We are adding a hot-wire foam cutter to our range. It needs a tower that moves one end of the wire through an upright plane: a two-axis linear gantry that stands on a workbench.

1. Quantity: 50 towers a year. Aim for at most 400 euros each in parts and work.
2. Working field: at least 1,200 mm along the bench and 500 mm in height.
3. Overall size: at most 1,750 mm long, 190 mm deep and 920 mm high, at any position. Mass: at most 6 kg, so that one person can set it up.
4. It carries 0.5 kg at the wire's end. A stretched wire also pulls 20 N, square to the working plane. At 500 mm above the bench that pull may move the wire's end by 2 mm at most.
5. Speed: 25 mm/s along the bench and 20 mm/s upward. Thrust: 150 N on each axis, with short peaks of 200 N along the bench and 250 N upright.
6. The load must stay up when the power is cut.
7. The wire brings its own spring and leads. It ends in an eye, 6.5 mm inside, of 1 mm wire. It is live at 24 V, so the frame must be insulated from it.
8. The bench is wood, and its underside can't be reached.
9. Our control cabinet supplies 24 V two-phase stepper drivers and 5 V limit inputs. Its lead ends in a 12-pole plug with 2.5 mm pitch, rated 3 A a pole.
10. Both ends of each travel need a limit signal and a hard stop, with nothing to set. A broken signal wire must also stop the axis.
11. Use: an indoor workshop at about 20 °C, with foam dust, in runs of two hours.
12. A customer must be able to replace worn parts with hand tools.

---

**What the wire asks of a tall, light stage**

1. *Bolt it down.* With the pin at its highest, 758 mm above the bench, 20 N gives 20 × 0.758 = 15.2 N m. A free base 120 mm wide would need 15.2 / (0.06 × 9.81) = 26 kg to stay upright. The limit is 6 kg, so the stage is bolted to the bench.

2. *Two low rails and a travelling mast.* A single 20 mm rail is cheaper, but its wheels would stand only 41 mm apart. The moment about the rails, 20 × 0.728 = 14.6 N m, would load them with 353 N a side. Two rails 90 mm apart put the wheel rows 131 mm apart, which gives 111 N. The rails are 20 × 20 slotted aluminium profile. The mast is 20 × 40, deep along the wire, which makes it 48,500 / 6,900 = 7 times as stiff that way as 20 × 20, for 0.33 kg more. The small carriage runs in its front grooves. The grooves of both profiles serve as wheel tracks, nut slots and wire ducts.

3. *V wheels, not ground rails.* Ground rails and ball carriages are stiffer, but at this cost and with foam dust about, bought acetal wheels on ball bearings suit better. Each carriage has four, two of them on eccentric spacers with 1.5 mm of adjustment.

**Driving 1.35 m without whipping the screw**

4. *Screws, not belts.* A belt on a 40 mm-a-turn pulley, driven directly with 0.5 N m, pulls 2π × 0.5 / 0.04 = 79 N. That is half of what is asked, and it could let the upright load fall.

5. *A different lead on each axis.* The long screw spans 1,461 mm between bearings. With a 5.5 mm core and ends free to tilt it whips at about 310 rpm. An 8 mm lead needs 188 rpm for 25 mm/s; a 2 mm lead would need 750 rpm. The upright screw is shorter, so it takes the 2 mm lead at 600 rpm. Its slope, 2 / (π × 7) = 0.09, lies below steel-on-brass friction of about 0.15, so the load stays up without a brake.

6. *One motor type.* Along the bench, 150 N needs 150 × 8 / (2π × 0.40) = 477 N mm; the motor gives about 500 at 2 A. Upright, 150 × 2 / (2π × 0.25) = 191 N mm is needed and about 200 is there at 1 A. A smaller upright motor would do, but one 57 mm type simplifies buying, and its body helps to hold the mast. Both run below their rated 2.8 A to spare the plastic plates.

7. *Pull the long screw, never push it.* Pushed over 1.44 m, it buckles at about 20.2 × 206,000 × 45 / 1,442² = 90 N. The far bearing therefore takes one direction. A second bearing, just behind the motor coupling, takes the other. The upright screw is pushed over 631 mm at most and buckles at about 470 N, against a 250 N peak, so one two-way bearing at its top is enough.

**Keeping rails and mast where they belong**

8. *Seven sleepers.* Rails held only at their ends would bend (1,500 / 239.7)³ = 245 times as much as between sleepers 239.7 mm apart. With five sleepers, 359.5 mm apart, they would still bend 3.4 times as much. The outer wheels squeeze the rails together, so each sleeper has 3 mm lips against their inner faces. Two 5.5 mm holes in each, between the rails, take bench screws from above. The first sleeper also houses the thrust bearing, and the middle one anchors the drag chain.

9. *Hold the mast twice.* One M5 screw in its foot would have to resist 14.1 N m over about 10 mm. A 1.5 mm stainless plate on top of the upright motor butts against the mast 57 mm above its foot, which brings the force down to about 250 N. Four long screws clamp plate, motor and carriage together.

**Clear sheet instead of metal plate**

10. *Acrylic.* Aluminium plate is stiffer, but needs more machining and an insulating bush for the live pin. Acrylic is cut by laser without tooling and insulates by itself. It creeps, so wide washers spread the screws' force, and metal sleeves carry the axle bolts' clamping through the plates.

11. *Thickness follows the job.* The motor plate carries no screw thrust and is 5 mm. The bearing plates are 10 mm: 7 mm for the bearing and 3 mm for its shoulder. The nut carriers are 10 mm because M4 threads run into their edges. The upright one sees 250 × 22.5 / (40 × 10² / 6) = 8.4 MPa at peak, where acrylic breaks at about 70 MPa. The two M4 threads in its root then share 250 × 22.5 / 5 = 1,125 N, and their hold is still to be proved by a pull test. The long carriage's plate is 10 mm, since it bears the mast's moment.

**Stopping, wiring and holding the wire**

12. *A steel pad under each switch.* The lever trips 10.5 to 13.5 mm from the switch's holes, and the pad's nose stops the carriage at 9.8 mm. The switch always trips first, with nothing to set between the two. A 2 mm dowel in a drilled hole places each pad along its profile, and the switch shuts it in. The two switches of an axis are normally closed and in series, so a broken wire reads as a limit.

13. *One junction board.* It hangs under one rail and takes the cabinet's 12-pole plug. Between the switches, wires lie in covered profile slots. The fixed motor's cable and two switch leads lie in the sleepers' arches. Six cores follow the carriage in a drag chain that rolls on the bench.

14. *A grooved 6 mm stainless pin* takes the eye. A steel clip beyond the groove, 11.3 mm wide, keeps the 6.5 mm eye from slipping off, and comes off with a screwdriver when the wire is changed. Its screws pass only through acrylic, clear of the frame.

**Making 50 a year**

- Profile: bought, sawn, tapped M5 at both ends, and drilled for the pads' dowels. Both rails are drilled, so that they stay alike: six holes a tower.
- Acrylic plates, sleepers and nut carriers: laser-cut, then milled for the seats that locate profiles, bearings and nuts. The end bearings' seats are cut from the face the retainer bears on, so sheet scatter goes into the shoulder.
- Mast stay, bearing retainers and switch pads: laser-cut; the stay's lug is bent, and the pads' dowel holes are drilled.
- Spacers and pin: turned.
- Junction board: an FR4 circuit board with soldered sockets.
- Bought: motors, couplings, lead screws with nuts, wheels, bearings, switches, drag chain, fasteners.

**Building it up**

1. Shut the end bearings under their retainers, seat the thrust bearing, and put couplings on the motors.
2. Build the small carriage with its nut, wheels and pin.
3. Fit wheels, mast, lower switch, motor with its stay, and nut bracket to the large plate. Slide on the small carriage, then add the upper switch, screw and top plate.
4. Screw the rails to the motor plate, slide in the nuts, and add motor, sleepers, chain end, board and near switch.
5. Roll on the tower, then fit the far switch, long screw and end plate. Clamp the coupling while it is pushed against the thrust shim.
6. Bolt down, set the eccentrics, and tighten the nut flanges last, with each carriage run up to its motor.

For service, wheels come off their axle bolts, and motors and switch loops unplug.

**Check against the brief**

1. Cost: not costed; parts and work must be priced against the 400 euros before release. Laser-cut sheet, stock profile, bought wheels and screws, and a single motor type serve it.
2. Field: met, 1,349 × 582 mm between hard stops.
3. Size: met, 1,572 × 169 × 826 mm. Mass: met by estimate, 4.9 kg from stock parts and about 5.5 kg when the pieces are summed; to be weighed with cables.
4. Payload: met; 0.5 kg is 5 N against 150 N of thrust. Give under the wire's pull: not shown yet, as the estimate comes too near the 2 mm limit. A 20 × 20 mast would bend 1.3 mm at 500 mm height and bring the whole to 3 mm. All but the mast gives 3 − 1.3 = 1.7 mm with five sleepers. The 20 × 40 mast adds 1.3 / 7 = 0.2 mm, which makes 1.9 mm, and seven sleepers take some more off, since they cut the rails' bending to 0.3 of that. At the top the whole gives about 6 mm, which the wire's spring takes up, since it lies along the wire. The whole is still to be loaded with 20 N, for two hours, since acrylic creeps. If it gives more than 2 mm, the large carriage's plate must be thicker.
5. Speed: met by calculation; the screws turn at 188 and 600 rpm and whip at about 310 and 1,480. Thrust: met by calculation, with 157 N on each axis and, near standstill, peaks of 201 and 251 N. The screws' efficiencies are taken low, at 40 and 25 %, and are to be tested together with the motors' torque.
6. Load held without power: met by calculation.
7. Eye and insulation: met. The wire's spring keeps the eye in its groove, and the clip keeps a slack eye on the pin; without it the eye could slip off and drop a hot, live wire.
8. Bench fixing: met, fourteen holes for wood screws, which are driven from above.
9. Cabinet: met, at most 2 A a pole.
10. Limit signals: met. Hard stops: met, with nothing to set. Each is fixed to its switch, and its dowel places it along the profile; with only the grip of two M3 screws it would have to be set by measure, and might slip. In a 250 N stall the dowel alone would press on the aluminium with 250 / (2 × 3.2) = 39 MPa, far below its yield of about 170 MPa.
11. Heat: to be tested. The motor at 2 A is estimated at 57 °C, and its acrylic plate should stay below 60 °C. The heat that the hot eye leads through its pin into the acrylic is to be measured too. The lead screws lie open to dust and need wiping.
12. Service: met with keys, spanners and screwdrivers.

Other trade-offs: the motors run without position feedback, so a stall means homing again. The long axis can't go much faster before its screw whips. The stage must never be used unbolted.

design.py (build123d, millimetres) builds the pieces and their assembly, and ends with product, the parts list, where each made piece names the folder of its shop programs. Its other words: bodies: what moves as one, the first standing still; joins: how the copies of a body hold; joints: a tree, each at 0 in the pose drawn; stops: copies that meet at the end of a range; couples: gears, screws, belts and cables; followers: pushed along until they touch; cables: drawn only; order: each copy with the way it comes from, and how far; show: about six seconds of the product at work; stands: false if it is held, hung or bolted down; mounted: what a wall, door or bench holds; yearly: how many are made in a year; spec: the ratings, loads, sizes and flows of such a product; drives: what moves each axis; tools: tool points with their payload; unit: two parts of one bought reducer or screw. Part 1 of 2:

FILE: design.py
"""Two-axis lead-screw gantry: a twin-rail X axis that carries an upright Z axis."""

import math

from build123d import *


# ---------------------------------------------------------------- sizes
# V-slot profile 20 x 20, slot 6
PROFILE = 20
PROFILE_R = 1.5
V_MOUTH = 9.4
SLOT = 6.2
LIP = 2
CHAMBER = 11
CHAMBER_WALL = 1.4
CORE = 7.8
CORE_BORE = 4.2
END_THREAD = 18

# Frame
RAIL_LENGTH = 1500
RAIL_SPACING = 90
AXIS_HEIGHT = 30
MAST_LENGTH = 761
MAST_CELLS = 2  # 20 x 40, deep along the wire: the second cell lies behind the wheels' grooves
MAST_AHEAD = 5  # of the X carriage's middle
MAST_Y = -31.5
MAST_TO_SCREW = 40
X_AT = 286  # middle of the X carriage
Z_AT = 413  # middle of the Z carriage

# Clear plates
SHEET = 5
CORNER_R = 3
SEAT_DEPTH = 1  # locates a profile's end
SEAT_PLAY = 0.3
SEAT_R = 1.6
END_PLATE = (120, 2 * AXIS_HEIGHT)
CABLE_NOTCH = (7, 7)  # width, height
X_PLATE = (90, 162)
X_PLATE_WINDOW = 28  # lightens the plate under the Z motor
X_SHEET = 10  # the X carriage plate bears the mast's moment and holds the wheels in their grooves
THICK_SHEET = SHEET + SEAT_DEPTH  # Z carriage plate
THRUST_SHEET = 10  # bearing plates and nut carriers, which bear a stalled motor
SHEET_SCATTER = 0.8  # that sheet comes up to so much thicker or thinner
Z_PLATE = 65
TOP_PLATE = (42, 102)
BRACKET_WIDTH = 44
BRACKET_BELOW = 15
BRACKET_BACK = 25  # from the X carriage's middle to the nut's flange
SHELF_WIDTH = 40
SHELF_BEYOND = 15
SHELF_ABOVE = 4.5  # from the Z carriage's middle to the nut's flange
CARRIER_PLAY = (0.6, 6)  # of a nut carrier's seat, across and along it
CARRIER_SCREW_EDGE = 6  # two M4 screws draw a carrier into its seat
CARRIER_THREAD = 16
CARRIER_SCREW_HOLE = 4.2  # close, so that the screws clock the carrier
ROOT_STOCK = 0.5  # milled off a cut edge that seats
ROOT_LAND = 3  # so far from its root a carrier is skimmed to thickness
CLEAR = {2: 2.4, 3: 3.2, 4: 4.5, 5: 5.5}  # clearance holes
PITCH = {2: 0.4, 3: 0.5, 4: 0.7, 5: 0.8}
LEAD_IN = 0.3

# Clear sleepers carry the rails, hold them apart against the wheels and are bolted to the bench
SLEEPER_SHEET = 20
SLEEPER_COUNT = 7  # the first is the thrust block, the middle one anchors the drag chain
SLEEPER_BAR = 13  # the nut bracket passes over it
SLEEPER_LIP = 3  # stands against the rail's inner face
SLEEPER_ARCH = (20, 6.5, 1.5)  # width, height, outward of the rail's middle: room for the rail's screw and the fixed cables
SLEEPER_END = 12  # the wheels' nuts pass over it
SLEEPER_R = 1
BENCH_HOLES = 58  # for M5 bolts or 5 mm wood screws, driven from above between the rails
TOE = 7  # height of the ledge for the drag chain
THRUST_WALL = (8, 11.5)  # thickness, height above the screw
COUPLING_ROOM = 28  # width of the thrust block's pocket

# The Z motor's plate stays the mast, which then stands on the motor's four screws as well as on its own
STAY_SHEET = 1.5  # also the radius of its bend
STAY_LUG = (13, 17)  # width, height
STAY_SCREW_Z = 9
SLEEVE_NUT = (12, 1.5, 6, 8)  # head, its height, sleeve, its length: the flat head passes over the rail
SLEEVE_NUT_HOLE = 6.2

# Wheels
WHEEL_D = 24
WHEEL_WIDTH = 10.2
WHEEL_LAND = 6.7
WHEEL_RIB_BORE = 14
WHEEL_PRELOAD = 0.05  # the eccentrics press each tyre this far into its V
B625 = (5, 8.5, 16, 5)  # bore, inner ring, outside, width
B608 = (8, 12.5, 22, 7)
B688 = (8, 10.6, 16, 5)
SHIM = (5.1, 8, 1)
SPACER_D = 10  # also the eccentric's width across flats
SPACER_LENGTH = 6
SPACER_BORE = 5.1
SLEEVE_HOLE = 7.5  # the spacer's sleeve keeps the bolt from crushing the plate
SLEEVE_D = SLEEVE_HOLE - 0.06
SLEEVE_LENGTH = SHEET - 0.05  # nips the plate under its milled washer seat
ECCENTRICITY = 0.75
WASHER_SEAT = 12
X_WHEELBASE = 60
Z_WHEELBASE = 40

# Stepper motor, NEMA 23 face
MOTOR = 57
MOTOR_R = 4
MOTOR_HOLES = 47.14
MOTOR_HOLE = 5
PILOT = (38.1, 1.6)
PILOT_HOLE = {"acrylic": 38.5, "steel": 38.3}
FLANGE = 5
FRONT_CAP = 12
STACK = 30
REAR_CAP = 13
NOTCH = 11
SHAFT = (6.35, 21)
SHAFT_FLAT = 0.5
CAP_ROOM = 48.4
CAP_BOSS = 26
ROTOR_D = 30
AIR_GAP = 0.15
POLE = 6
COIL = (17.6, 22.4, 3)  # inner radius, outer radius, build
FORMER = 0.5
MAGNET = (26, 3)
TIE_SCREWS = (49, 26)
FRONT_BEARING_Z = -9
REAR_BEARING_Z = -52.5
LEAD_BOARD = (16, 8, 1.6)

# Screw drive
SCREW_D = 8
SCREW_SHORT = 0.3  # of its bearing's outer face, so that the end washer draws the inner ring onto the collar
SCREW_END_THREAD = 10  # M3
SLIP = 0.02  # a shaft is so much under its bore
X_LEAD = 8
Z_LEAD = 2  # locks itself
COUPLING = (25, 30)
COUPLING_GAP = 6  # from the motor's face
COUPLING_HUB = 9
COUPLING_SLIT = (0.4, 5, 4)  # width, number, web
COUPLING_CLAMP = (7.5, 3)  # the clamp screws' distance from the axis, and of their heads from the slit
SCREW_IN_COUPLING = 12
SHAFT_ANGLES = (0, -90)
NUT_FLANGE = (22, 3.5)  # T8 flange nut with four M3 holes
NUT_BODY = (10.2, 15)
NUT_SPIGOT = 1.5
NUT_CIRCLE = 16
NUT_HOLE = 3.5
NUT_FLOAT = 0.3  # each way: the screw centres the nut before its flange is tightened
BEARING_SHOULDER = 17
RETAINER = (26, 30, 3.75)  # ring, circle of its three screws, radius of their ears
COLLAR = (14, 7)
THRUST_SHIM = (8.1, 12, 1)
THRUST_SHOULDER = 13

# Tool pin
PIN = (6, 72)
PIN_REACH = 42  # from the mast's middle
PIN_FLAT = (0.8, 63)
PIN_SCREWS = 52
PIN_GROOVE = (4.6, 1.5, 4)  # root, width, distance from the tip: takes the wire's eye
PIN_CLIP_GROOVE = (5, 0.8, 1.5)  # likewise, for the clip that keeps a slack eye on
PIN_CLIP = (5, 11.3, 0.7)  # bore, outside, thickness

# Limit switches
SWITCH = (10, 20, 6)
SWITCH_HOLES = 9.5
SWITCH_HOLE_BACK = 7.5
TERMINAL = (3.5, 8)  # length, distance from the middle
LEVER = (25, 0.3, 4)
LEVER_PIVOT = (0.8, 8)
LEVER_KNUCKLE = 1
LEVER_ANGLE = 12
PAD = (15, 20, 5)  # behind the switch's front face, width, thickness
PAD_SCREWS = (2.5, 10.5)  # behind the switch's front face
PAD_SCREW_SUNK = 0.2
PAD_DOWEL = (3, 7.4)  # behind the switch's front face, and off the slot's middle: in the profile's solid corner
DOWEL = (2, 8, 3.2)  # diameter, length, depth of its hole in the profile
LEVER_SPARE = 0.5  # the pad's nose stops the carriage so far before the lever bottoms
X_SWITCHES = (35, 1479)  # their front faces
Z_SWITCHES = (141, 793)

# Junction board and wiring, all of it
BOARD = (104, 20, 1.6)
BOARD_X = 825
BOARD_EDGE = 4  # from the screws' line
BOARD_SCREWS = (17, 87)
POST = (12, 5)  # bridges the V of the slot
XH_PITCH = 2.5  # JST XH sockets
XH_DEPTH = 9.2  # from the pins to the mouth
XH_HEIGHT = 6.1
XH_PIN_HOLE = 1
XH_LATCH = (1.2, 1, 0.4, 2.5)  # length, width, height, behind the mouth
PLUG_PROUD = 2
LOOP_SOCKETS = 48  # between the two switch sockets
END_SOCKET_Y = -8
CLIP = (4.5, 1.5, 8)  # bore as closed, wall, width
CLIP_REACH = 7
CLIP_HEEL = 4
CLIP_TAB = 2
CLIP_X = 795
CHAIN = (16, 12.5, 10)  # drag chain: width, height, width inside
CHAIN_LENGTH = 62 * 13
CHAIN_Y = 80
CHAIN_END = (20, 2, 8)  # end bracket: length, floor, distance of its two screws
CHAIN_BACK = 23  # from the X carriage's middle to the moving bracket's
CORE_PITCH = 1.4  # the single cores lie side by side in the chain
MOTOR_CABLE = 4.5
WIRE = 1.2
CABLE_BEND = 15
WIRE_BEND = 4
WIRE_UNDER_PAD = (2.5, -0.8)  # off the middle of the slot, and from the face
WIRE_UNDER_COVER = (1.5, -4.5)
COVER_GAP = 22  # from a switch to the strip that shuts the wires in

# Standard fasteners
HEADS = {  # across, high, key
    ("ISO7380", 5): (9.5, 2.75, 3),
    ("ISO7380", 4): (7.6, 2.2, 2.5),
    ("ISO7380", 3): (5.7, 1.65, 2),
    ("ISO7045", 4): (8, 3.1, 4),
    ("ISO7045", 3): (5.6, 2.4, 3),
    ("ISO4762", 4): (7, 4, 3),
    ("ISO4762", 3): (5.5, 3, 2.5),
    ("ISO4762", 2): (3.8, 2, 1.5),
    ("ISO10642", 3): (6.72, 1.86, 2),
}
NUTS = {  # across flats, height of the hexagon, whole height
    ("ISO10511", 5): (8, 4.7, 6.2),
    ("ISO10511", 4): (7, 3.2, 5),
    ("ISO4032", 3): (5.5, 2.4, 2.4),
}
SLOT_NUT = {3: (6, 1.7, 5.3), 5: (15, 0.3, 5.5)}  # length, depths of top and bottom under the profile's face
WASHER_M5 = (5.3, 10, 1)
WASHER_M3 = (3.2, 7, 0.5)
WIDE_WASHER = {5: (5.3, 15, 1.2), 4: (4.3, 12, 1), 3: (3.2, 12, 1)}
SPRING_WASHER_M4 = (4.3, 9, 0.5)  # waved, and here pressed flat

# ---------------------------------------------------------------- sizes that follow
HALF = PROFILE / 2
MAST_BEHIND = (MAST_CELLS - 1) * HALF  # from the wheels' grooves to the mast's own middle
RAIL_Y = RAIL_SPACING / 2
WHEEL_OFFSET = HALF - (V_MOUTH - WHEEL_LAND) / 2 + WHEEL_D / 2 - WHEEL_PRELOAD  # profile's middle to the axle
HUB = B625[3] + SHIM[2] / 2  # wheel's middle to the bearing's face
STAND_OFF = HUB + SHIM[2] + SPACER_LENGTH  # profile's middle to the carriage plate
DECK = AXIS_HEIGHT + STAND_OFF + X_SHEET
MAST_X = X_AT + MAST_AHEAD
MAST_FOOT = DECK - SEAT_DEPTH
SCREW_Y = MAST_Y + MAST_TO_SCREW
FLOOR = SHEET - SEAT_DEPTH  # what is left of a plate behind a profile's end
THRUST_FLOOR = THRUST_SHEET - SEAT_DEPTH
TOP = MAST_FOOT + MAST_LENGTH + THRUST_FLOOR
MOTOR_LENGTH = FRONT_CAP + STACK + REAR_CAP
STACK_Z = -FRONT_CAP - STACK / 2
LEAD_BOARD_Z = STACK_Z - STACK / 2 - FORMER - COIL[2] - LEAD_BOARD[2]
COUPLING_END = COUPLING_GAP + COUPLING[1]
SCREW_START = COUPLING_END - SCREW_IN_COUPLING
BEARING_BACK = B608[3] - SCREW_SHORT  # screw's end to the bearing's inner face
X_SCREW_LENGTH = FLOOR + RAIL_LENGTH - SEAT_DEPTH + BEARING_BACK - SCREW_START
Z_SCREW_LENGTH = TOP - THRUST_SHEET + BEARING_BACK - DECK - MOTOR_LENGTH - SCREW_START
THRUST_BEARING_Z = COUPLING_END + THRUST_SHIM[2]  # from the motor's face
FIRST_SLEEPER = THRUST_BEARING_Z - FLOOR + THRUST_WALL[0] - SLEEPER_SHEET / 2
SLEEPERS = [FIRST_SLEEPER + k * (RAIL_LENGTH - 2 * FIRST_SLEEPER) / (SLEEPER_COUNT - 1) for k in range(SLEEPER_COUNT)]
ANCHOR = SLEEPER_COUNT // 2
RAIL_UNDERSIDE = AXIS_HEIGHT - HALF
TROUGH = BRACKET_WIDTH + 2
CABLE_Y = RAIL_Y + CLIP_REACH  # of the X motor's cable under the left rail
LEVER_FACE = LEVER_PIVOT[0] + LEVER_KNUCKLE
PAD_NOSE = LEVER_FACE + LEVER_SPARE
X_RANGE = [X_SWITCHES[0] + PAD_NOSE + X_PLATE[0] / 2 - X_AT, X_SWITCHES[1] - PAD_NOSE - X_PLATE[0] / 2 - X_AT]
Z_RANGE = [Z_SWITCHES[0] + PAD_NOSE + Z_PLATE / 2 - Z_AT, Z_SWITCHES[1] - PAD_NOSE - Z_PLATE / 2 - Z_AT]
STAY_BEND_X = HALF + 2 * STAY_SHEET  # where the flat of the stay ends
CARRIER_BORE = SCREW_D + 2 * NUT_FLOAT + 0.2
CARRIER_RECESS = (NUT_BODY[0] + 2 * NUT_FLOAT, NUT_SPIGOT + 0.5)
BRACKET_REACH = STAND_OFF + SEAT_DEPTH  # screw to the carrier's root
SHELF_REACH = MAST_TO_SCREW - STAND_OFF - SHEET
BRACKET_SEAT = -BRACKET_BACK - THRUST_SHEET / 2
SHELF_SEAT = SHELF_ABOVE + THRUST_SHEET / 2
MAST_WASHER_SEAT = (WIDE_WASHER[5][1] + 1, WIDE_WASHER[5][2])

RAIL_SEATS = [(-RAIL_Y, 0), (RAIL_Y, 0)]
MOTOR_SQUARE = [(i * MOTOR_HOLES / 2, j * MOTOR_HOLES / 2) for i in (-1, 1) for j in (-1, 1)]
Z_MOTOR_SQUARE = [(MAST_AHEAD + x, SCREW_Y + y) for x, y in MOTOR_SQUARE]
NUT_SCREWS = [(NUT_CIRCLE / 2 * i, NUT_CIRCLE / 2 * j) for i, j in ((1, 0), (0, 1), (-1, 0), (0, -1))]
PIN_HOLES = [PIN[1] - PIN_REACH + side * PIN_SCREWS / 2 for side in (-1, 1)]
SWITCH_SCREWS = [(-SWITCH_HOLE_BACK, side * SWITCH_HOLES / 2) for side in (-1, 1)]
HUB_MIDDLES = (COUPLING_HUB / 2, COUPLING[1] - COUPLING_HUB / 2)
RETAINER_SCREWS = [(at.position.X, at.position.Y) for at in PolarLocations(RETAINER[1] / 2, 3, start_angle=90)]
BRACKET_SCREWS, SHELF_SCREWS = [[side * (width / 2 - CARRIER_SCREW_EDGE) for side in (-1, 1)] for width in (BRACKET_WIDTH, SHELF_WIDTH)]
CHAIN_SCREWS = [side * CHAIN_END[2] / 2 for side in (-1, 1)]
# Axles along and across the travel: two fixed ones, then two on eccentrics
X_AXLES = [(i * X_WHEELBASE / 2, j * (RAIL_Y + WHEEL_OFFSET)) for j in (-1, 1) for i in (-1, 1)]
Z_AXLES = [(i * Z_WHEELBASE / 2, j * WHEEL_OFFSET) for j in (1, -1) for i in (-1, 1)]
# Sockets on the board: poles, middle of the pin row, the way the mouth faces
SIDE_ROW = BOARD_EDGE - BOARD[1] + XH_DEPTH
SOCKETS = {
    "base": (12, (BOARD[0] / 2, SIDE_ROW), -90),
    "x motor": (4, (XH_DEPTH, END_SOCKET_Y), 180),
    "z motor": (4, (BOARD[0] - XH_DEPTH, END_SOCKET_Y), 0),
    "x limits": (2, ((BOARD[0] - LOOP_SOCKETS) / 2, SIDE_ROW), -90),
    "z limits": (2, ((BOARD[0] + LOOP_SOCKETS) / 2, SIDE_ROW), -90),
}

UP = (Align.CENTER, Align.CENTER, Align.MIN)
DOWN = (Align.CENTER, Align.CENTER, Align.MAX)
CUT = Mode.SUBTRACT
FLIP = Rot(180, 0, 0)


def sleeve_holes(axles):
    """The eccentrics stand at mid adjustment, so their holes lie off the axles along the travel."""
    return [*axles[:2], *[(x + ECCENTRICITY, y) for x, y in axles[2:]]]


def rims(part, diameter, z):
    """The round edges of that diameter at that height."""
    return [e for e in part.edges().filter_by(GeomType.CIRCLE) if abs(2 * e.radius - diameter) < 0.01 and abs(e.arc_center.Z - z) < 0.01]


# ---------------------------------------------------------------- profiles
def profile_section(cells=1):
    """The first cell's middle is the origin; a second one joins it toward -y, with a hollow between their cores."""
    shoulder = HALF - LIP - CHAMBER_WALL
    flank = [
        (HALF, V_MOUTH / 2),
        (HALF - (V_MOUTH - SLOT) / 2, SLOT / 2),
        (HALF - LIP, SLOT / 2),
        (HALF - LIP, CHAMBER / 2),
        (shoulder, CHAMBER / 2),
        (CORE / 2, CHAMBER / 2 - shoulder + CORE / 2),
    ]
    middles = [-k * PROFILE for k in range(cells)]
    sides = [(middles[0], 90), (middles[-1], -90), *[(y, angle) for y in middles for angle in (0, 180)]]
    with BuildSketch() as section:
        with Locations((0, middles[-1] / 2)):
            RectangleRounded(PROFILE, cells * PROFILE, PROFILE_R)
        with Locations(*[Pos(0, y) * Rot(0, 0, angle) for y, angle in sides]):
            Polygon(*flank, *[(x, -y) for x, y in reversed(flank)], align=None, mode=CUT)
        with Locations(*[(0, y) for y in middles]):
            Circle(CORE_BORE / 2, mode=CUT)
        if cells > 1:
            half = [(y, HALF - x) for x, y in flank[-2:]]
            half = [*half, *[(-x, y) for x, y in reversed(half)]]
            with Locations((0, -HALF)):
                Polygon(*half, *[(-x, -y) for x, y in half], align=None, mode=CUT)
    return section.sketch


def profile(length, switches, cells=1):
    """switches are the places of the two switches' front faces along it; their pads' dowels stand in the face toward +y."""
    with BuildPart() as bar:
        extrude(profile_section(cells), length)
        with Locations((0, 0, 0), (0, 0, length - END_THREAD)):
            Cylinder(5 / 2, END_THREAD, align=UP, mode=CUT)  # M5
        with Locations(*[Pos(way * PAD_DOWEL[1], HALF, z - way * PAD_DOWEL[0]) * Rot(-90, 0, 0) for z, way in zip(switches, (1, -1))]):
            Cylinder(DOWEL[0] / 2, DOWEL[2], align=DOWN, mode=CUT)
    return bar.part


def make_rail():
    return profile(RAIL_LENGTH, X_SWITCHES)


def make_mast():
    return profile(MAST_LENGTH, [z - MAST_FOOT for z in Z_SWITCHES], MAST_CELLS)


# ---------------------------------------------------------------- plates and sleepers
def profile_seat(cells=1):
    """The room for a profile's end, with its lead-in, below z = 0."""
    with BuildPart() as seat:
        with BuildSketch():
            RectangleRounded(PROFILE + SEAT_PLAY, cells * PROFILE + SEAT_PLAY, SEAT_R)
        extrude(amount=-SEAT_DEPTH)
        for z, grown in ((-LEAD_IN, 0), (0, LEAD_IN)):
            with BuildSketch(Plane.XY.offset(z)):
                RectangleRounded(PROFILE + SEAT_PLAY + 2 * grown, cells * PROFILE + SEAT_PLAY + 2 * grown, SEAT_R + grown)
        loft(ruled=True)
    return seat.part


def motor_plate_outline():
    with BuildSketch() as outline:
        RectangleRounded(*END_PLATE, CORNER_R)
        Circle(PILOT_HOLE["acrylic"] / 2, mode=CUT)  # NEMA 23 pilot
        with Locations((CABLE_Y, -AXIS_HEIGHT)):
            SlotOverall(2 * CABLE_NOTCH[1], CABLE_NOTCH[0], rotation=90, mode=CUT)
    return outline.sketch


def make_motor_plate():
    with BuildPart() as plate:
        extrude(motor_plate_outline(), SHEET)
        for x, y in RAIL_SEATS:
            add(Pos(x, y, SHEET) * profile_seat(), mode=CUT)
        with Locations(*RAIL_SEATS):
            Hole(CLEAR[5] / 2)
        with Locations(*MOTOR_SQUARE):  # NEMA 23 holes
            Hole(CLEAR[4] / 2)
    return plate.part


def end_plate_outline():
    with BuildSketch() as outline:
        RectangleRounded(*END_PLATE, CORNER_R)
        Circle(BEARING_SHOULDER / 2, mode=CUT)
    return outline.sketch


def top_plate_outline():
    with BuildSketch() as outline:
        with Locations((0, MAST_TO_SCREW / 2 + MAST_BEHIND)):
            RectangleRounded(*TOP_PLATE, CORNER_R)
        Circle(BEARING_SHOULDER / 2, mode=CUT)
    return outline.sketch


def bearing_plate(outline, seats, cells=1):
    with BuildPart() as plate:
        extrude(outline, THRUST_SHEET)
        for x, y in seats:
            add(Pos(x, y + (cells - 1) * HALF, THRUST_SHEET) * profile_seat(cells), mode=CUT)
        with Locations(*seats):
            Hole(CLEAR[5] / 2)
        with Locations((0, 0, THRUST_SHEET)):
            Cylinder(B608[2] / 2, B608[3], align=DOWN, mode=CUT)  # seat of a 608 bearing, H7
        chamfer(rims(plate, B608[2], THRUST_SHEET), LEAD_IN)
        with Locations(*RETAINER_SCREWS):
            Hole(3 / 2)  # M3
    return plate.part


def make_end_plate():
    return bearing_plate(end_plate_outline(), RAIL_SEATS)


def make_top_plate():
    return bearing_plate(top_plate_outline(), [(0, MAST_TO_SCREW)], MAST_CELLS)


def retainer_outline():
    diameter, circle, ear = RETAINER
    with BuildSketch() as outline:
        Circle(diameter / 2)
        with PolarLocations(circle / 4, 3, start_angle=90):
            SlotCenterToCenter(circle / 2, 2 * ear)
        fillet([v for v in outline.vertices() if abs(math.hypot(v.X, v.Y) - diameter / 2) < 0.01 and abs(v.Y) > 0.01], CORNER_R)
        Circle(BEARING_SHOULDER / 2, mode=CUT)
        with Locations(*RETAINER_SCREWS):
            Circle(CLEAR[3] / 2, mode=CUT)
    return outline.sketch


def make_bearing_retainer():
    """It shuts the outer ring of a 608 bearing in its seat."""
    with BuildPart() as retainer:
        extrude(retainer_outline(), STAY_SHEET)
    return retainer.part


def carrier_seat(width):
    """The room for a nut carrier's root, to each side of z = 0."""
    with BuildPart() as seat:
        with BuildSketch():
            RectangleRounded(THRUST_SHEET + CARRIER_PLAY[0], width + CARRIER_PLAY[1], CORNER_R)
        extrude(amount=SEAT_DEPTH, both=True)
    return seat.part


def x_plate_outline():
    with BuildSketch() as outline:
        RectangleRounded(*X_PLATE, CORNER_R)
        with Locations((-CHAIN_BACK, CHAIN_Y)):  # ear for the drag chain
            RectangleRounded(CHAIN_END[0], CHAIN[0], CORNER_R)
        fillet([v for v in outline.vertices() if abs(v.Y - X_PLATE[1] / 2) < 0.01 and abs(v.X + CHAIN_BACK) < CHAIN_END[0] / 2 + 0.01], CORNER_R)
        with Locations((MAST_AHEAD, SCREW_Y)):
            Circle(X_PLATE_WINDOW / 2, mode=CUT)
    return outline.sketch


def make_x_carriage_plate():
    with BuildPart() as plate:
        extrude(x_plate_outline(), X_SHEET)
        add(Pos(MAST_AHEAD, MAST_Y - MAST_BEHIND, X_SHEET) * profile_seat(MAST_CELLS), mode=CUT)
        with Locations(Pos(MAST_AHEAD, MAST_Y) * FLIP):
            CounterBoreHole(CLEAR[5] / 2, MAST_WASHER_SEAT[0] / 2, MAST_WASHER_SEAT[1])
        with Locations(*Z_MOTOR_SQUARE):  # NEMA 23 holes
            Hole(SLEEVE_NUT_HOLE / 2)
        with Locations(*[(x, y, X_SHEET) for x, y in sleeve_holes(X_AXLES)]):
            CounterBoreHole(SLEEVE_HOLE / 2, WASHER_SEAT / 2, X_SHEET - SHEET)
        add(Pos(BRACKET_SEAT, 0) * carrier_seat(BRACKET_WIDTH), mode=CUT)
        with Locations(*[(BRACKET_SEAT, y) for y in BRACKET_SCREWS]):
            Hole(CARRIER_SCREW_HOLE / 2)
        with Locations(*[(x - CHAIN_BACK, CHAIN_Y) for x in CHAIN_SCREWS]):
            Hole(3 / 2)  # M3
    return plate.part


def z_plate_outline():
    with BuildSketch() as outline:
        RectangleRounded(Z_PLATE, Z_PLATE, CORNER_R)
    return outline.sketch


def make_z_carriage_plate():
    with BuildPart() as plate:
        extrude(z_plate_outline(), THICK_SHEET)
        with Locations(*[(x, y, THICK_SHEET) for x, y in sleeve_holes(Z_AXLES)]):
            CounterBoreHole(SLEEVE_HOLE / 2, WASHER_SEAT / 2, SEAT_DEPTH)
        add(Pos(SHELF_SEAT, 0, THICK_SHEET) * carrier_seat(SHELF_WIDTH), mode=CUT)
        with Locations(*[(SHELF_SEAT, y) for y in SHELF_SCREWS]):
            Hole(CARRIER_SCREW_HOLE / 2)
        with GridLocations(0, PIN_SCREWS, 1, 2):
            Hole(CLEAR[3] / 2)
    return plate.part


def carrier_outline(width, reach, beyond):
    """A nut's carrier: the screw at the origin, its root at y = reach."""
    with BuildSketch() as outline:
        with Locations((0, (reach - beyond) / 2)):
            Rectangle(width, reach + beyond)
        fillet(outline.vertices().group_by(Axis.Y)[0], CORNER_R / 2)
    return outline.sketch


def nut_carrier(width, reach, beyond, screws):
    with BuildPart() as carrier:
        extrude(carrier_outline(width, reach, beyond), THRUST_SHEET)
        with Locations((0, 0, THRUST_SHEET)):
            CounterBoreHole(CARRIER_BORE / 2, CARRIER_RECESS[0] / 2, CARRIER_RECESS[1])  # T8 flange nut
        with Locations(*NUT_SCREWS):
            Hole(CLEAR[3] / 2)
        with Locations(*[Pos(x, reach, THRUST_SHEET / 2) * Rot(90, 0, 0) for x in screws]):
            Cylinder(4 / 2, CARRIER_THREAD, align=UP, mode=CUT)  # M4
    return carrier.part


def make_nut_bracket():
    return nut_carrier(BRACKET_WIDTH, BRACKET_REACH, BRACKET_BELOW, BRACKET_SCREWS)


def make_nut_shelf():
    return nut_carrier(SHELF_WIDTH, SHELF_REACH, SHELF_BEYOND, SHELF_SCREWS)


def sleeper_outline(stock=0, middle=SLEEPER_BAR, toe=False):
    """The bench is y = 0. stock is left on the rails' seats; middle is the height between the lips."""
    end, lip, seat = END_PLATE[0] / 2, RAIL_Y - HALF + stock, RAIL_UNDERSIDE + stock
    width, height, outward = SLEEPER_ARCH
    with BuildSketch() as outline:
        Polygon((0, 0), (end, 0), (end, SLEEPER_END), (RAIL_Y + HALF, seat), (lip, seat), (lip, RAIL_UNDERSIDE + SLEEPER_LIP),
                (TROUGH / 2, RAIL_UNDERSIDE + SLEEPER_LIP), (TROUGH / 2, middle), (0, middle), align=None)
        fillet(outline.vertices().sort_by_distance((lip, seat, 0))[0], SLEEPER_R)
        fillet(outline.vertices().group_by(Axis.X)[1], SLEEPER_R)
        with Locations((RAIL_Y + outward, 0)):
            RectangleRounded(width, 2 * height, SLEEPER_R, mode=CUT)
        mirror(about=Plane.YZ)
        if toe:
            with Locations((-end, 0)):
                Rectangle(CHAIN_Y + CHAIN[0] / 2 - end, TOE, align=(Align.MAX, Align.MIN))
    return outline.sketch


def upright(x, z=0):
    """A place on a sleeper's underside with its z pointing up."""
    return Pos(x, 0, SLEEPER_SHEET / 2 + z) * Rot(-90, 0, 0)


def sleeper(**form):
    with BuildPart() as piece:
        extrude(sleeper_outline(**form), SLEEPER_SHEET, dir=(0, 0, 1))
        with Locations(*[upright(side * x) for x in (RAIL_Y, BENCH_HOLES / 2) for side in (-1, 1)]):
            Hole(CLEAR[5] / 2)
    return piece.part


def make_sleeper():
    return sleeper()


def make_anchor_sleeper():
    with BuildPart() as piece:
        add(sleeper(toe=True))
        with Locations(*[upright(-CHAIN_Y, z) for z in CHAIN_SCREWS]):
            Hole(3 / 2)  # M3
    return piece.part


def make_thrust_block():
    """The first sleeper. Its bearing lies behind the coupling, so that the X screw is pulled whichever way the carriage goes."""
    wall, height = THRUST_WALL
    with BuildPart() as block:
        add(sleeper(middle=AXIS_HEIGHT + height))
        with BuildSketch(Plane.XY.offset(wall)), Locations((0, AXIS_HEIGHT + height)):
            SlotCenterToCenter(2 * height, COUPLING_ROOM, rotation=90)
        extrude(amount=SLEEPER_SHEET, mode=CUT)
        with Locations((0, AXIS_HEIGHT, wall)):
            CounterBoreHole(THRUST_SHOULDER / 2, B688[2] / 2, B688[3])  # seat of a 688 bearing, H7
        chamfer(rims(block, B688[2], wall), LEAD_IN)
    return block.part


def stay_outline():
    """It sits round the motor's pilot, butts on the mast, and reaches round it with an ear."""
    heel, tip = HALF - MAST_TO_SCREW, -MAST_TO_SCREW - STAY_LUG[0] / 2
    with BuildSketch() as outline:
        with Locations((0, heel)):
            RectangleRounded(MOTOR, MOTOR / 2 - heel, MOTOR_R, align=(Align.CENTER, Align.MIN))
        Polygon((STAY_BEND_X, heel), (STAY_BEND_X, tip), (STAY_BEND_X + STAY_SHEET, tip), (MOTOR / 2 - MOTOR_R - 1, heel), align=None)
        Circle(PILOT_HOLE["steel"] / 2, mode=CUT)  # NEMA 23 pilot and holes
        with Locations(*MOTOR_SQUARE):
            Circle(MOTOR_HOLE / 2, mode=CUT)
    return outline.sketch


def make_z_motor_plate():
    width, height = STAY_LUG
    outside = 2 * STAY_SHEET
    with BuildPart() as plate:
        extrude(stay_outline(), STAY_SHEET)
        with BuildSketch(Plane.XZ.offset(MAST_TO_SCREW)):
            with Locations((STAY_BEND_X, outside)):
                Circle(outside)
                Circle(STAY_SHEET, mode=CUT)
                Rectangle(outside, outside, align=Align.MAX, mode=Mode.INTERSECT)
            with Locations((HALF, outside)):
                Rectangle(STAY_SHEET, height - outside, align=Align.MIN)
        extrude(amount=width / 2, both=True)
        fillet(plate.edges().filter_by(Axis.X).group_by(Axis.Z)[-1], CORNER_R)
        with Locations(Pos(0, -MAST_TO_SCREW) * radial(STAY_SCREW_Z, 0, HALF)):
            Hole(CLEAR[5] / 2)
    return plate.part


def pad_outline():
    with BuildSketch() as outline, Locations((PAD_NOSE, 0)):
        RectangleRounded(PAD[0] + PAD_NOSE, PAD[1], 1, align=(Align.MAX, Align.CENTER))
    return outline.sketch


def make_switch_pad():
    with BuildPart() as pad:
        extrude(pad_outline(), PAD[2])
        with Locations(*[(-back, 0, PAD[2]) for back in PAD_SCREWS]):
            CounterSinkHole(CLEAR[3] / 2, HEADS["ISO10642", 3][0] / 2 + PAD_SCREW_SUNK, counter_sink_angle=90)
        with Locations(*SWITCH_SCREWS):
            Hole(2 / 2)  # M2
        with Locations((-PAD_DOWEL[0], PAD_DOWEL[1])):
            Hole(DOWEL[0] / 2)
    return pad.part


# ---------------------------------------------------------------- turned pieces
def ring(bore, outside, height):
    with BuildPart() as piece:
        Cylinder(outside / 2, height, align=UP)
        Hole(bore / 2)
    return piece.part


def make_plain_spacer():
    with BuildPart() as spacer:
        Cylinder(SPACER_D / 2, SPACER_LENGTH, align=DOWN)
        Cylinder(SLEEVE_D / 2, SLEEVE_LENGTH, align=UP)
        chamfer(rims(spacer, SLEEVE_D, SLEEVE_LENGTH), LEAD_IN)
        Hole(SPACER_BORE / 2)
    return spacer.part


def make_eccentric_spacer():
    with BuildPart() as spacer:
        with BuildSketch():
            RegularPolygon(SPACER_D / 2, 6, major_radius=False)
        extrude(amount=-SPACER_LENGTH)
        Cylinder(SLEEVE_D / 2, SLEEVE_LENGTH, align=UP)
        chamfer(rims(spacer, SLEEVE_D, SLEEVE_LENGTH), LEAD_IN)
        with Locations((-ECCENTRICITY, 0)):
            Hole(SPACER_BORE / 2)
    return spacer.part


def radial(z, angle, radius):
    """A place on a shaft with its z pointing outward."""
    return Rot(0, 0, angle) * Pos(radius, 0, z) * Rot(0, 90, 0)


def make_tool_pin():
    diameter, length = PIN
    with BuildPart() as pin:
        Cylinder(diameter / 2, length, align=UP)
        chamfer(pin.edges().filter_by(GeomType.CIRCLE), LEAD_IN)
        for root, width, land in (PIN_GROOVE, PIN_CLIP_GROOVE):
            with Locations((0, 0, length - land - width)):
                add(ring(root, diameter + 1, width), mode=CUT)
        with Locations((diameter - PIN_FLAT[0], 0, 0)):
            Box(diameter, diameter, PIN_FLAT[1], align=UP, mode=CUT)
        with Locations(*[radial(z, 0, 0) for z in PIN_HOLES]):
            Hole(3 / 2)  # M3
    return pin.part


# ---------------------------------------------------------------- junction board
def socket_place(name):
    _, (x, y), angle = SOCKETS[name]
    return Pos(x, y, BOARD[2]) * Rot(0, 0, angle)


def make_junction_board():
    with BuildPart() as board:
        with Locations((0, BOARD_EDGE)):
            Box(*BOARD, align=(Align.MIN, Align.MAX, Align.MIN))
        with Locations(*[(x, 0) for x in BOARD_SCREWS]):
            Hole(CLEAR[3] / 2)
        for name, (poles, _, _) in SOCKETS.items():
            with Locations(socket_place(name)), GridLocations(0, XH_PITCH, 1, poles):
                Hole(XH_PIN_HOLE / 2)
    return board.part


# ---------------------------------------------------------------- bought: the motor, its face at z = 0
def motor_section():
    with BuildSketch() as section:
        Rectangle(MOTOR, MOTOR - 2 * NOTCH)
        Rectangle(MOTOR - 2 * NOTCH, MOTOR)
        fillet(section.vertices().sort_by_distance((0, 0, 0))[:4], 5)
        fillet(section.vertices().sort_by_distance((0, 0, 0))[-8:], 1.5)
        with GridLocations(*TIE_SCREWS, 2, 2):
            Circle(CLEAR[3] / 2, mode=CUT)
    return section.sketch


def make_motor_front_cap():
    with BuildPart() as cap:
        with BuildSketch():
            RectangleRounded(MOTOR, MOTOR, MOTOR_R)
            with Locations(*MOTOR_SQUARE):
                Circle(MOTOR_HOLE / 2, mode=CUT)
        extrude(amount=-FLANGE)
        extrude(motor_section(), -FRONT_CAP)
        Cylinder(PILOT[0] / 2, PILOT[1], align=UP)
        chamfer(rims(cap, *PILOT), LEAD_IN)
        with Locations((0, 0, -FLANGE)):
            Cylinder(CAP_ROOM / 2, FRONT_CAP, align=DOWN, mode=CUT)
        with Locations((0, 0, FRONT_BEARING_Z)):
            Cylinder(CAP_BOSS / 2, B608[3], align=UP)
            Cylinder(B608[2] / 2, B608[3], align=UP, mode=CUT)
            Cylinder(BEARING_SHOULDER / 2, B608[3] + 1, align=UP, mode=CUT)
        Hole(B608[0] / 2 + 0.5)
        with GridLocations(*TIE_SCREWS, 2, 2):
            CounterBoreHole(CLEAR[3] / 2, 3, 2.5)
    return cap.part


def make_motor_stator():
    bore = ROTOR_D / 2 + AIR_GAP
    with BuildPart() as stator:
        with BuildSketch(Plane.XY.offset(-FRONT_CAP)):
            add(motor_section())
            Circle(CAP_ROOM / 2, mode=CUT)
            with PolarLocations((bore + CAP_ROOM / 2) / 2, 8):  # poles
                Rectangle(CAP_ROOM / 2 - bore + 1, POLE)
            with PolarLocations(bore, 8):  # their shoes
                Rectangle(2 * (COIL[0] - FORMER - bore), 9.6)
            Circle(bore, mode=CUT)
            for tooth in (-1.5, -0.5, 0.5, 1.5):
                with PolarLocations(bore, 8, start_angle=tooth * 360 / 50):
                    Rectangle(1.4, 0.9, mode=CUT)
        extrude(amount=-STACK)
    return stator.part


def make_motor_former():
    with BuildPart() as former:
        with Locations((COIL[0] - FORMER / 2, 0, STACK_Z)):
            Box(FORMER, POLE + 2 * (FORMER + COIL[2]), STACK + 2 * (FORMER + COIL[2]))
        with Locations(((COIL[0] + COIL[1]) / 2, 0, STACK_Z)):
            Box(COIL[1] - COIL[0], POLE + 2 * FORMER, STACK + 2 * FORMER)
            Box(COIL[1], POLE, STACK, mode=CUT)
    return former.part


def make_motor_coil():
    with BuildPart() as coil:
        with BuildSketch(Plane.YZ.offset(COIL[0])), Locations((0, STACK_Z)):
            RectangleRounded(POLE + 2 * (FORMER + COIL[2]), STACK + 2 * (FORMER + COIL[2]), COIL[2])
            Rectangle(POLE + 2 * FORMER, STACK + 2 * FORMER, mode=CUT)
        extrude(amount=COIL[1] - COIL[0])
    return coil.part


def header_place():
    """The socket hangs under the lead board and looks out of the rear cap."""
    return Pos(0, COIL[1] - 2, LEAD_BOARD_Z) * Rot(0, 0, 90) * FLIP


def make_motor_rear_cap():
    with BuildPart() as cap:
        extrude(Pos(0, 0, -MOTOR_LENGTH) * motor_section(), REAR_CAP)
        with Locations((0, 0, -MOTOR_LENGTH)), GridLocations(*TIE_SCREWS, 2, 2):  # the tie screws' holes are blind
            Cylinder(CLEAR[3] / 2, 1.5, align=UP)
        with Locations((0, 0, REAR_BEARING_Z)):
            Cylinder(CAP_ROOM / 2, REAR_CAP, align=UP, mode=CUT)
            Cylinder(CAP_BOSS / 2, B608[3], align=UP)
        with Locations((0, 0, REAR_BEARING_Z - 0.5)):
            Cylinder(B608[2] / 2, REAR_CAP, align=UP, mode=CUT)
        Hole(3.5)
        with Locations(header_place()):
            add(xh_body(4), mode=CUT)
    return cap.part


def make_motor_rotor():
    front, rear = FRONT_BEARING_Z, REAR_BEARING_Z + B608[3]
    with BuildPart() as rotor:
        Cylinder((SHAFT[0] - SLIP) / 2, SHAFT[1], align=UP)
        chamfer(rotor.edges().sort_by(Axis.Z)[-1], LEAD_IN)
        with Locations((SHAFT[0] - SHAFT_FLAT, 0, SHAFT[1])):
            Box(SHAFT[0], SHAFT[0], 15, align=DOWN, mode=CUT)
        Cylinder(B608[0] / 2, -REAR_BEARING_Z, align=DOWN)
        with Locations((0, 0, rear)):
            Cylinder(B608[0] / 2 + 1, front - rear, align=UP)
        for side in (-1, 1):  # two cups of 50 teeth, half a tooth apart
            with BuildSketch(Plane.XY.offset(STACK_Z + side * MAGNET[1] / 2)):
                Circle(ROTOR_D / 2)
                with PolarLocations(ROTOR_D / 2, 50, start_angle=side * 360 / 200):
                    Rectangle(1.6, 1, mode=CUT)
            extrude(amount=side * (STACK - MAGNET[1]) / 2)
    return rotor.part


def make_motor_lead_board():
    with BuildPart() as board:
        with Locations((0, COIL[1] - LEAD_BOARD[1] / 2, LEAD_BOARD_Z)):
            Box(*LEAD_BOARD, align=UP)
    return board.part


# ---------------------------------------------------------------- bought: wheels, screw drive, switches, wiring
def make_tyre():
    bevel, seat = (WHEEL_WIDTH - WHEEL_LAND) / 2, B625[2] / 2  # 625 bearing
    half = [(WHEEL_D / 2, WHEEL_LAND / 2), (WHEEL_D / 2 - bevel, WHEEL_WIDTH / 2), (seat + LEAD_IN, WHEEL_WIDTH / 2),
            (seat, WHEEL_WIDTH / 2 - LEAD_IN), (seat, SHIM[2] / 2), (WHEEL_RIB_BORE / 2, SHIM[2] / 2)]
    with BuildPart() as tyre:
        with BuildSketch(Plane.XZ):
            Polygon(*half, *[(r, -z) for r, z in reversed(half)], align=None)
        revolve()
    return tyre.part


def make_sleeve_nut():
    head, high, sleeve, length = SLEEVE_NUT
    with BuildPart() as nut:
        Cylinder(head / 2, high, align=DOWN)
        Cylinder(sleeve / 2, length, align=UP)
        chamfer(rims(nut, sleeve, length) + rims(nut, head, -high), LEAD_IN)
        Hole(4 / 2)  # M4
        with Locations((0, 0, -high)):
            Box(head, 1.2, high / 2, align=UP, mode=CUT)
    return nut.part


def clamp_place(z):
    """Where the head of a hub's clamp screw bears."""
    return Pos(*COUPLING_CLAMP, z) * Rot(-90, 0, 0)


def make_coupling():
    """Two slit hubs with a flexure between them; the set screw stands on the motor shaft's flat."""
    diameter, length = COUPLING
    slit, count, web = COUPLING_SLIT
    step = (length - 2 * COUPLING_HUB) / (count - 1)
    with BuildPart() as coupling:
        Cylinder(diameter / 2, length, align=UP)
        Hole(SHAFT[0] / 2)
        with Locations((0, 0, length)):
            Cylinder(SCREW_D / 2, COUPLING_HUB, align=DOWN, mode=CUT)
        with Locations((0, 0, length / 2)):
            Cylinder(SCREW_D / 2 + 0.5, length - 2 * COUPLING_HUB, mode=CUT)
        chamfer(rims(coupling, diameter, 0) + rims(coupling, diameter, length), 2 * LEAD_IN)
        chamfer(rims(coupling, SHAFT[0], 0) + rims(coupling, SCREW_D, length), LEAD_IN)
        with Locations(*[Pos(0, 0, COUPLING_HUB + k * step) * Rot(0, 0, 180 * k) * Pos(web, 0) for k in range(count)]):
            Box(diameter, diameter, slit, mode=CUT)
        with Locations(*[(diameter / 2, 0, z) for z in HUB_MIDDLES]):
            Box(diameter, slit, COUPLING_HUB, mode=CUT)
        with Locations(*[clamp_place(z) for z in HUB_MIDDLES]):
            Cylinder(HEADS["ISO4762", 4][0] / 2 + 0.2, diameter, align=UP, mode=CUT)
            Cylinder(CLEAR[4] / 2, COUPLING_CLAMP[1], align=DOWN, mode=CUT)
            Cylinder(4 / 2, diameter, align=DOWN, mode=CUT)  # M4
        with Locations(radial(HUB_MIDDLES[0], -90, 0)):
            Cylinder(4 / 2, diameter, align=UP, mode=CUT)  # M4
    return coupling.part


def make_lock_collar():
    """It bears on the inner ring only: the bearing's shields lie sunk."""
    diameter, length = COLLAR
    with BuildPart() as collar:
        Cylinder(diameter / 2, length, align=UP)
        Hole(SCREW_D / 2)
        chamfer(collar.edges().filter_by(GeomType.CIRCLE), LEAD_IN)
        with Locations(radial(length / 2, 180, 0)):
            Cylinder(4 / 2, diameter, align=UP, mode=CUT)  # M4
    return collar.part


def lead_screw(length):
    with BuildPart() as screw:
        Cylinder((SCREW_D - SLIP) / 2, length, align=UP)
        chamfer(screw.edges().filter_by(GeomType.CIRCLE), LEAD_IN)
        with Locations((0, 0, length)):
            Cylinder(3 / 2, SCREW_END_THREAD, align=DOWN, mode=CUT)  # M3
    return screw.part


def make_lead_nut():
    with BuildPart() as nut:
        Cylinder(NUT_FLANGE[0] / 2, NUT_FLANGE[1], align=DOWN)
        with Locations((0, 0, NUT_SPIGOT)):
            Cylinder(NUT_BODY[0] / 2, NUT_BODY[1], align=DOWN)
        Hole(SCREW_D / 2 + 0.03)
        with Locations(*NUT_SCREWS):
            Hole(NUT_HOLE / 2)
    return nut.part


def make_limit_switch():
    with BuildPart() as switch:
        with BuildSketch():
            RectangleRounded(*SWITCH[:2], 0.5, align=(Align.MAX, Align.CENTER))
            with Locations((0, -LEVER_PIVOT[1])):  # the rib that the lever comes down on
                Rectangle(2 * (LEVER_FACE - LEVER[1]), 2)
            with Locations(LEVER_PIVOT):
                Circle(LEVER_KNUCKLE - 0.1)
            with Locations(*SWITCH_SCREWS):
                Circle(CLEAR[2] / 2, mode=CUT)
        extrude(amount=SWITCH[2])
        with Locations((*LEVER_PIVOT, SWITCH[2] / 2)):
            Cylinder(LEVER_KNUCKLE + 0.1, LEVER[2] + 0.2, mode=CUT)
            Cylinder(LEVER_KNUCKLE / 2, SWITCH[2])
        with Locations((-SWITCH[0] - TERMINAL[0] / 2, 0, SWITCH[2] / 2)), GridLocations(0, TERMINAL[1], 1, 3):
            Box(TERMINAL[0], 0.6, 2.8)
    return switch.part


def make_switch_lever():
    with BuildPart() as lever:
        with BuildSketch():
            Circle(LEVER_KNUCKLE)
            with Locations((LEVER_KNUCKLE, 0)):
                Rectangle(LEVER[1], LEVER[0], align=Align.MAX)
            Circle(LEVER_KNUCKLE / 2 + 0.03, mode=CUT)
        extrude(amount=LEVER[2] / 2, both=True)
    return lever.part


def slot_nut(d):
    """For slot 6; the profile's face is z = 0."""
    length, top, bottom = SLOT_NUT[d]
    half = [(2.9, -top), (2.9, -LIP), (5, -LIP), (5, -LIP - 1.3), (3, -bottom)]
    with BuildPart() as nut:
        with BuildSketch(Plane.YZ):
            Polygon(*[(-y, z) for y, z in half], *reversed(half), align=None)
        extrude(amount=length / 2, both=True)
        Hole(d / 2)
    return nut.part


def slot_cover(length):
    """For slot 6: it lies deep in the V and hooks under the lips."""
    neck, throat, wall = SLOT / 2, (SLOT - V_MOUTH) / 2, 0.5
    half = [(neck + wall, throat + wall), (neck, throat), (neck, -LIP), (neck + 0.35, -LIP), (neck - 0.1, -LIP - 1.2), (neck - wall, -LIP - 1.2), (neck - wall, throat)]
    with BuildPart() as cover:
        with BuildSketch(Plane.YZ):
            Polygon(*[(-y, z) for y, z in half], *reversed(half), align=None)
        extrude(amount=length, dir=(1, 0, 0))
    return cover.part


def make_cable_clip():
    bore, wall, width = CLIP
    with BuildPart() as clip:
        with BuildSketch(Plane.YZ):
            with Locations((-CLIP_HEEL, 0)):
                Rectangle(CLIP_REACH + CLIP_HEEL, CLIP_TAB, align=Align.MIN)
            with Locations((CLIP_REACH, bore / 2 + wall)):
                Circle(bore / 2 + wall)
                Circle(bore / 2, mode=CUT)
        extrude(amount=width / 2, both=True)
        Hole(CLEAR[3] / 2)
    return clip.part


def make_chain_end():
    """The chain leaves toward -x; the cores are tied to the comb at the other end."""
    width, height, inside = CHAIN
    length, floor, _ = CHAIN_END
    with BuildPart() as bracket:
        Box(length, width, height, align=UP)
        fillet(bracket.edges().filter_by(Axis.Y).group_by(Axis.Z)[-1], height / 2)
        with Locations((0, 0, floor)):
            Box(length, inside, height, align=UP, mode=CUT)
        with Locations((length / 2, 0)), GridLocations(0, inside / 2, 1, 2):
            Box(floor * 2, floor, floor, align=UP, mode=CUT)
        with Locations(*[(x, 0) for x in CHAIN_SCREWS]):
            Hole(CLEAR[3] / 2)
    return bracket.part


def xh_body(poles):
    with BuildPart() as body, Locations((XH_DEPTH, 0)):
        Box(11.5, (poles - 1) * XH_PITCH + 4.9, XH_HEIGHT, align=(Align.MAX, Align.CENTER, Align.MIN))
    return body.part


def xh_shell(poles):
    """Side-entry header: the pins at x = 0, the mouth toward +x."""
    row = (poles - 1) * XH_PITCH
    with BuildPart() as shell:
        add(xh_body(poles))
        with Locations((XH_DEPTH, 0, XH_HEIGHT / 2)):
            Box(11, row + 3.3, 4.2, mode=CUT)
        with Locations((XH_DEPTH, 0, XH_HEIGHT)):
            Box(11, 1.6, 3, mode=CUT)  # keyway
            with Locations((-XH_LATCH[3], 0)), GridLocations(0, row + 1.5, 1, 2):
                Box(XH_LATCH[0] + 0.1, XH_LATCH[1] + 0.2, 3, mode=CUT)
    return shell.part


def xh_socket(poles):
    with BuildPart() as socket:
        add(xh_shell(poles))
        with GridLocations(0, XH_PITCH, 1, poles):
            Box(0.64, 0.64, 3.2, align=DOWN)
    return socket.part


def xh_plug(poles):
    row = (poles - 1) * XH_PITCH
    with BuildPart() as plug:
        with Locations((XH_DEPTH + PLUG_PROUD, 0, XH_HEIGHT / 2)):
            Box(5.5 + PLUG_PROUD, row + 3.2, 4.1, align=(Align.MAX, Align.CENTER, Align.CENTER))
            Box(5.5 + PLUG_PROUD, 1.4, 2.8, align=(Align.MAX, Align.CENTER, Align.MIN))  # key
            with Locations((-PLUG_PROUD - XH_LATCH[3], 0, 4.1 / 2)), GridLocations(0, row + 1.5, 1, 2):
                Box(*XH_LATCH[:3], align=UP)
    return plug.part


# ---------------------------------------------------------------- bought: standard parts
def screw(standard, d, length):
    across, high, key = HEADS[standard, d]
    top = 0 if standard == "ISO10642" else high
    with BuildPart() as piece:
        Cylinder(d / 2, length, align=DOWN)
        chamfer(piece.edges().sort_by(Axis.Z)[0], 0.12 * d)
        if standard == "ISO10642":
            Cone(d / 2, across / 2, high, align=DOWN)
        elif standard == "ISO7380":
            with BuildSketch(Plane.XZ):
                with BuildLine():
                    rim = Polyline((0.2 * across, high), (0, high), (0, 0), (across / 2, 0), (across / 2, 0.15 * high))
                    RadiusArc(rim @ 0, rim @ 1, 0.6 * across)
                make_face()
            revolve()
        else:
            Cylinder(across / 2, high, align=UP)
            fillet(piece.edges().sort_by(Axis.Z)[-1], high / 2 if standard == "ISO7045" else high / 10)
        with BuildSketch(Plane.XY.offset(top)):
            if standard == "ISO7045":
                Rectangle(key, key / 4)
                Rectangle(key / 4, key)
            else:
                RegularPolygon(key / 2, 6, major_radius=False)
        extrude(amount=-0.55 * high, mode=CUT)
    return piece.part


def set_screw(d, length):
    with BuildPart() as piece:
        Cylinder(d / 2, length, align=DOWN)
        chamfer(piece.edges().sort_by(Axis.Z)[0], 0.12 * d)
        with BuildSketch():
            RegularPolygon(d / 4, 6, major_radius=False)
        extrude(amount=-0.4 * length, mode=CUT)
    return piece.part


def hex_nut(standard, d):
    flats, hexagon, high = NUTS[standard, d]
    with BuildPart() as nut:
        Cylinder(flats / math.sqrt(3) + 0.01, hexagon, align=UP)
        chamfer(nut.edges().filter_by(GeomType.CIRCLE), flats / 14)
        with BuildSketch():
            RegularPolygon(flats / 2, 6, major_radius=False)
        extrude(amount=hexagon, mode=Mode.INTERSECT)
        if high > hexagon:
            Cylinder(0.46 * flats, high, align=UP)
            fillet(nut.edges().sort_by(Axis.Z)[-1], 0.6)
        Hole(d / 2)
    return nut.part


def make_pin_clip():
    """It opens toward -y."""
    bore, outside, thickness = PIN_CLIP
    with BuildPart() as clip:
        with BuildSketch():
            Circle(outside / 2)
            with Locations((0, -outside / 2)):
                SlotCenterToCenter(outside, bore, rotation=90, mode=CUT)
        extrude(amount=thickness)
    return clip.part


def make_pad_dowel():
    with BuildPart() as dowel:
        Cylinder(DOWEL[0] / 2, DOWEL[1], align=UP)
        chamfer(dowel.edges().filter_by(GeomType.CIRCLE), LEAD_IN)
    return dowel.part


def inner_ring(bearing):
    return ring(bearing[0], bearing[1], bearing[3])


def outer_ring(bearing):
    """With its balls and its two sunken shields."""
    _, inner, outside, width = bearing
    with BuildPart() as piece:
        add(ring(inner + 0.1, outside, width))
        with Locations((0, 0, 0), (0, 0, width)):
            Cylinder(0.42 * outside, 0.6, mode=CUT)
    return piece.part


# ---------------------------------------------------------------- places
# Places are given in the machine's own axes: X along the rails, Y across them. The rails run from front to back.
X, Y, Z = Vector(1, 0, 0), Vector(0, 1, 0), Vector(0, 0, 1)
MACHINE = Rot(0, 0, 90)


def frame(origin, x=X, z=Z):
    return MACHINE * Plane(origin, x, z).location


def point(at, x, y, z):
    return (at * Pos(x, y, z)).position


def way_of(at, direction=Z):
    return Vector(*[round(v, 6) for v in point(at, *direction) - at.position])


ALONG, ACROSS = way_of(MACHINE, X), way_of(MACHINE, Y)

# Each pair is the X axis, then the Z axis. A carriage has x along its travel and z toward its plate.
CARRIAGES = [frame((X_AT, 0, AXIS_HEIGHT)), frame((MAST_X, MAST_Y, Z_AT), Z, Y)]
MOTORS = [frame((-FLOOR, 0, AXIS_HEIGHT), -Z, X), frame((MAST_X, SCREW_Y, DECK + MOTOR_LENGTH))]

SHAFTS = [at * Rot(0, 0, angle) for at, angle in zip(MOTORS, SHAFT_ANGLES)]
COUPLINGS = [at * Pos(0, 0, COUPLING_GAP) * Rot(0, 0, 90) for at in SHAFTS]
HEADERS = [at * header_place() for at in MOTORS]
END_BEARINGS = [at * Pos(0, 0, SCREW_START + length - BEARING_BACK) for at, length in zip(SHAFTS, (X_SCREW_LENGTH, Z_SCREW_LENGTH))]
COLLARS = [at * Pos(0, 0, -COLLAR[1]) for at in END_BEARINGS]
THRUST_BEARING = SHAFTS[0] * Pos(0, 0, THRUST_BEARING_Z)
BEARING_PLATES = [frame((RAIL_LENGTH + THRUST_FLOOR, 0, AXIS_HEIGHT), -Y, -X), frame((MAST_X, SCREW_Y, TOP), X, -Z)]
RETAINERS = [at * Pos(0, 0, THRUST_SHEET) for at in BEARING_PLATES]
LEAD_NUTS = [frame((X_AT - BRACKET_BACK, 0, AXIS_HEIGHT), -Y, -X), frame((MAST_X, SCREW_Y, Z_AT + SHELF_ABOVE), -X, Z)]
CARRIER_BACKS = [at * Pos(0, 0, THRUST_SHEET) for at in LEAD_NUTS]
CARRIER_SCREWS = [*[CARRIAGES[0] * Pos(BRACKET_SEAT, y, STAND_OFF + X_SHEET) for y in BRACKET_SCREWS],
                  *[CARRIAGES[1] * Pos(SHELF_SEAT, y, STAND_OFF) * FLIP for y in SHELF_SCREWS]]
WHEELS = [at * Pos(x, y) for at, axles in zip(CARRIAGES, (X_AXLES, Z_AXLES)) for x, y in axles]
SLEEPER_AT = [frame((x + SLEEPER_SHEET / 2, 0, 0), -Y, -X) for x in SLEEPERS]
BENCH_NUTS = [frame((x, y, RAIL_UNDERSIDE), X, -Z) for x in SLEEPERS for y in (-RAIL_Y, RAIL_Y)]
SLEEPER_SCREWS = [at * Pos(0, 0, RAIL_UNDERSIDE - SLEEPER_ARCH[1]) for at in BENCH_NUTS]
CHAIN_ENDS = [frame((SLEEPERS[ANCHOR], CHAIN_Y, TOE)), frame((X_AT - CHAIN_BACK, CHAIN_Y, DECK))]
STAY_NUT = frame((MAST_X + HALF, MAST_Y, DECK + MOTOR_LENGTH + STAY_SCREW_Z), Z, X)
PROFILE_SCREWS = [
    *[frame((-FLOOR, y, AXIS_HEIGHT), Y, -X) for y in (-RAIL_Y, RAIL_Y)],
    *[frame((RAIL_LENGTH + THRUST_FLOOR, y, AXIS_HEIGHT), Y, X) for y in (-RAIL_Y, RAIL_Y)],
    frame((MAST_X, MAST_Y, DECK - X_SHEET + MAST_WASHER_SEAT[1]), X, -Z),
    frame((MAST_X, MAST_Y, TOP)),
]
SWITCHES = [  # on the profile's face, x toward the carriage
    *[frame((x, RAIL_Y, AXIS_HEIGHT + HALF), way, Z) for x, way in zip(X_SWITCHES, (X, -X))],
    *[frame((MAST_X, MAST_Y + HALF, z), way, Y) for z, way in zip(Z_SWITCHES, (Z, -Z))],
]
LEVERS = [at * Pos(*LEVER_PIVOT, PAD[2] + SWITCH[2] / 2) * Rot(0, 0, LEVER_ANGLE) for at in SWITCHES]
UNDER_RAIL = frame((0, RAIL_Y, RAIL_UNDERSIDE), X, -Z)
POSTS = [UNDER_RAIL * Pos(BOARD_X + x, 0) for x in BOARD_SCREWS]
CLIP_POST = UNDER_RAIL * Pos(CLIP_X, 0)
BOARD_AT = UNDER_RAIL * Pos(BOARD_X, 0, POST[1])
SOCKET_AT = {name: BOARD_AT * socket_place(name) for name in SOCKETS}
CLIP_AT = CLIP_POST * Pos(0, 0, POST[1]) * Rot(0, 0, 180)
PAD_NUTS = [at * Pos(-back, 0) for at in SWITCHES for back in PAD_SCREWS]
PIN_AT = frame((MAST_X - PIN_REACH + PIN[1], MAST_Y + STAND_OFF + THICK_SHEET + PIN[0] / 2 - PIN_FLAT[0], Z_AT), -Y, -X)
PIN_TIP = point(PIN_AT, 0, 0, PIN[1])


# ---------------------------------------------------------------- cable ways, all
def machine_point(at, x, y, z):
    return point(MACHINE.inverse() * at, x, y, z)


def rounded(corners, radius):
    """Points with their directions along a line whose corners are bent to that radius."""
    ways = [(b - a).normalized() for a, b in zip(corners, corners[1:])]
    path = [(corners[0], ways[0])]
    for corner, a, b in zip(corners[1:], ways, ways[1:]):
        reach = radius * math.tan(math.radians(a.get_angle(b)) / 2)
        path += [(p, way) for p, way in ((corner - a * reach, a), (corner + b * reach, b)) if (p - path[-1][0]).length > 0.05]
    return [*path, (corners[-1], ways[-1])]


def plug_back(socket, pole=0):
    """pole counts half pitches from the plug's middle."""
    return machine_point(socket, XH_DEPTH + PLUG_PROUD, pole * XH_PITCH / 2, XH_HEIGHT / 2)


def switch_tail(at, side, behind=0):
    """From a switch's terminal round into the profile's slot, under the pad beside its screw, and down under the slot's cover."""
    tip, high = -SWITCH[0] - TERMINAL[0], PAD[2] + SWITCH[2] / 2
    turn = tip - WIRE_BEND - 0.2 - behind
    corners = [(tip, TERMINAL[1], high), (turn, TERMINAL[1], high), (turn, *WIRE_UNDER_PAD), (2 * WIRE_BEND, *WIRE_UNDER_PAD), (COVER_GAP, *WIRE_UNDER_COVER)]
    return [machine_point(at, x, side * y, z) for x, y, z in corners]
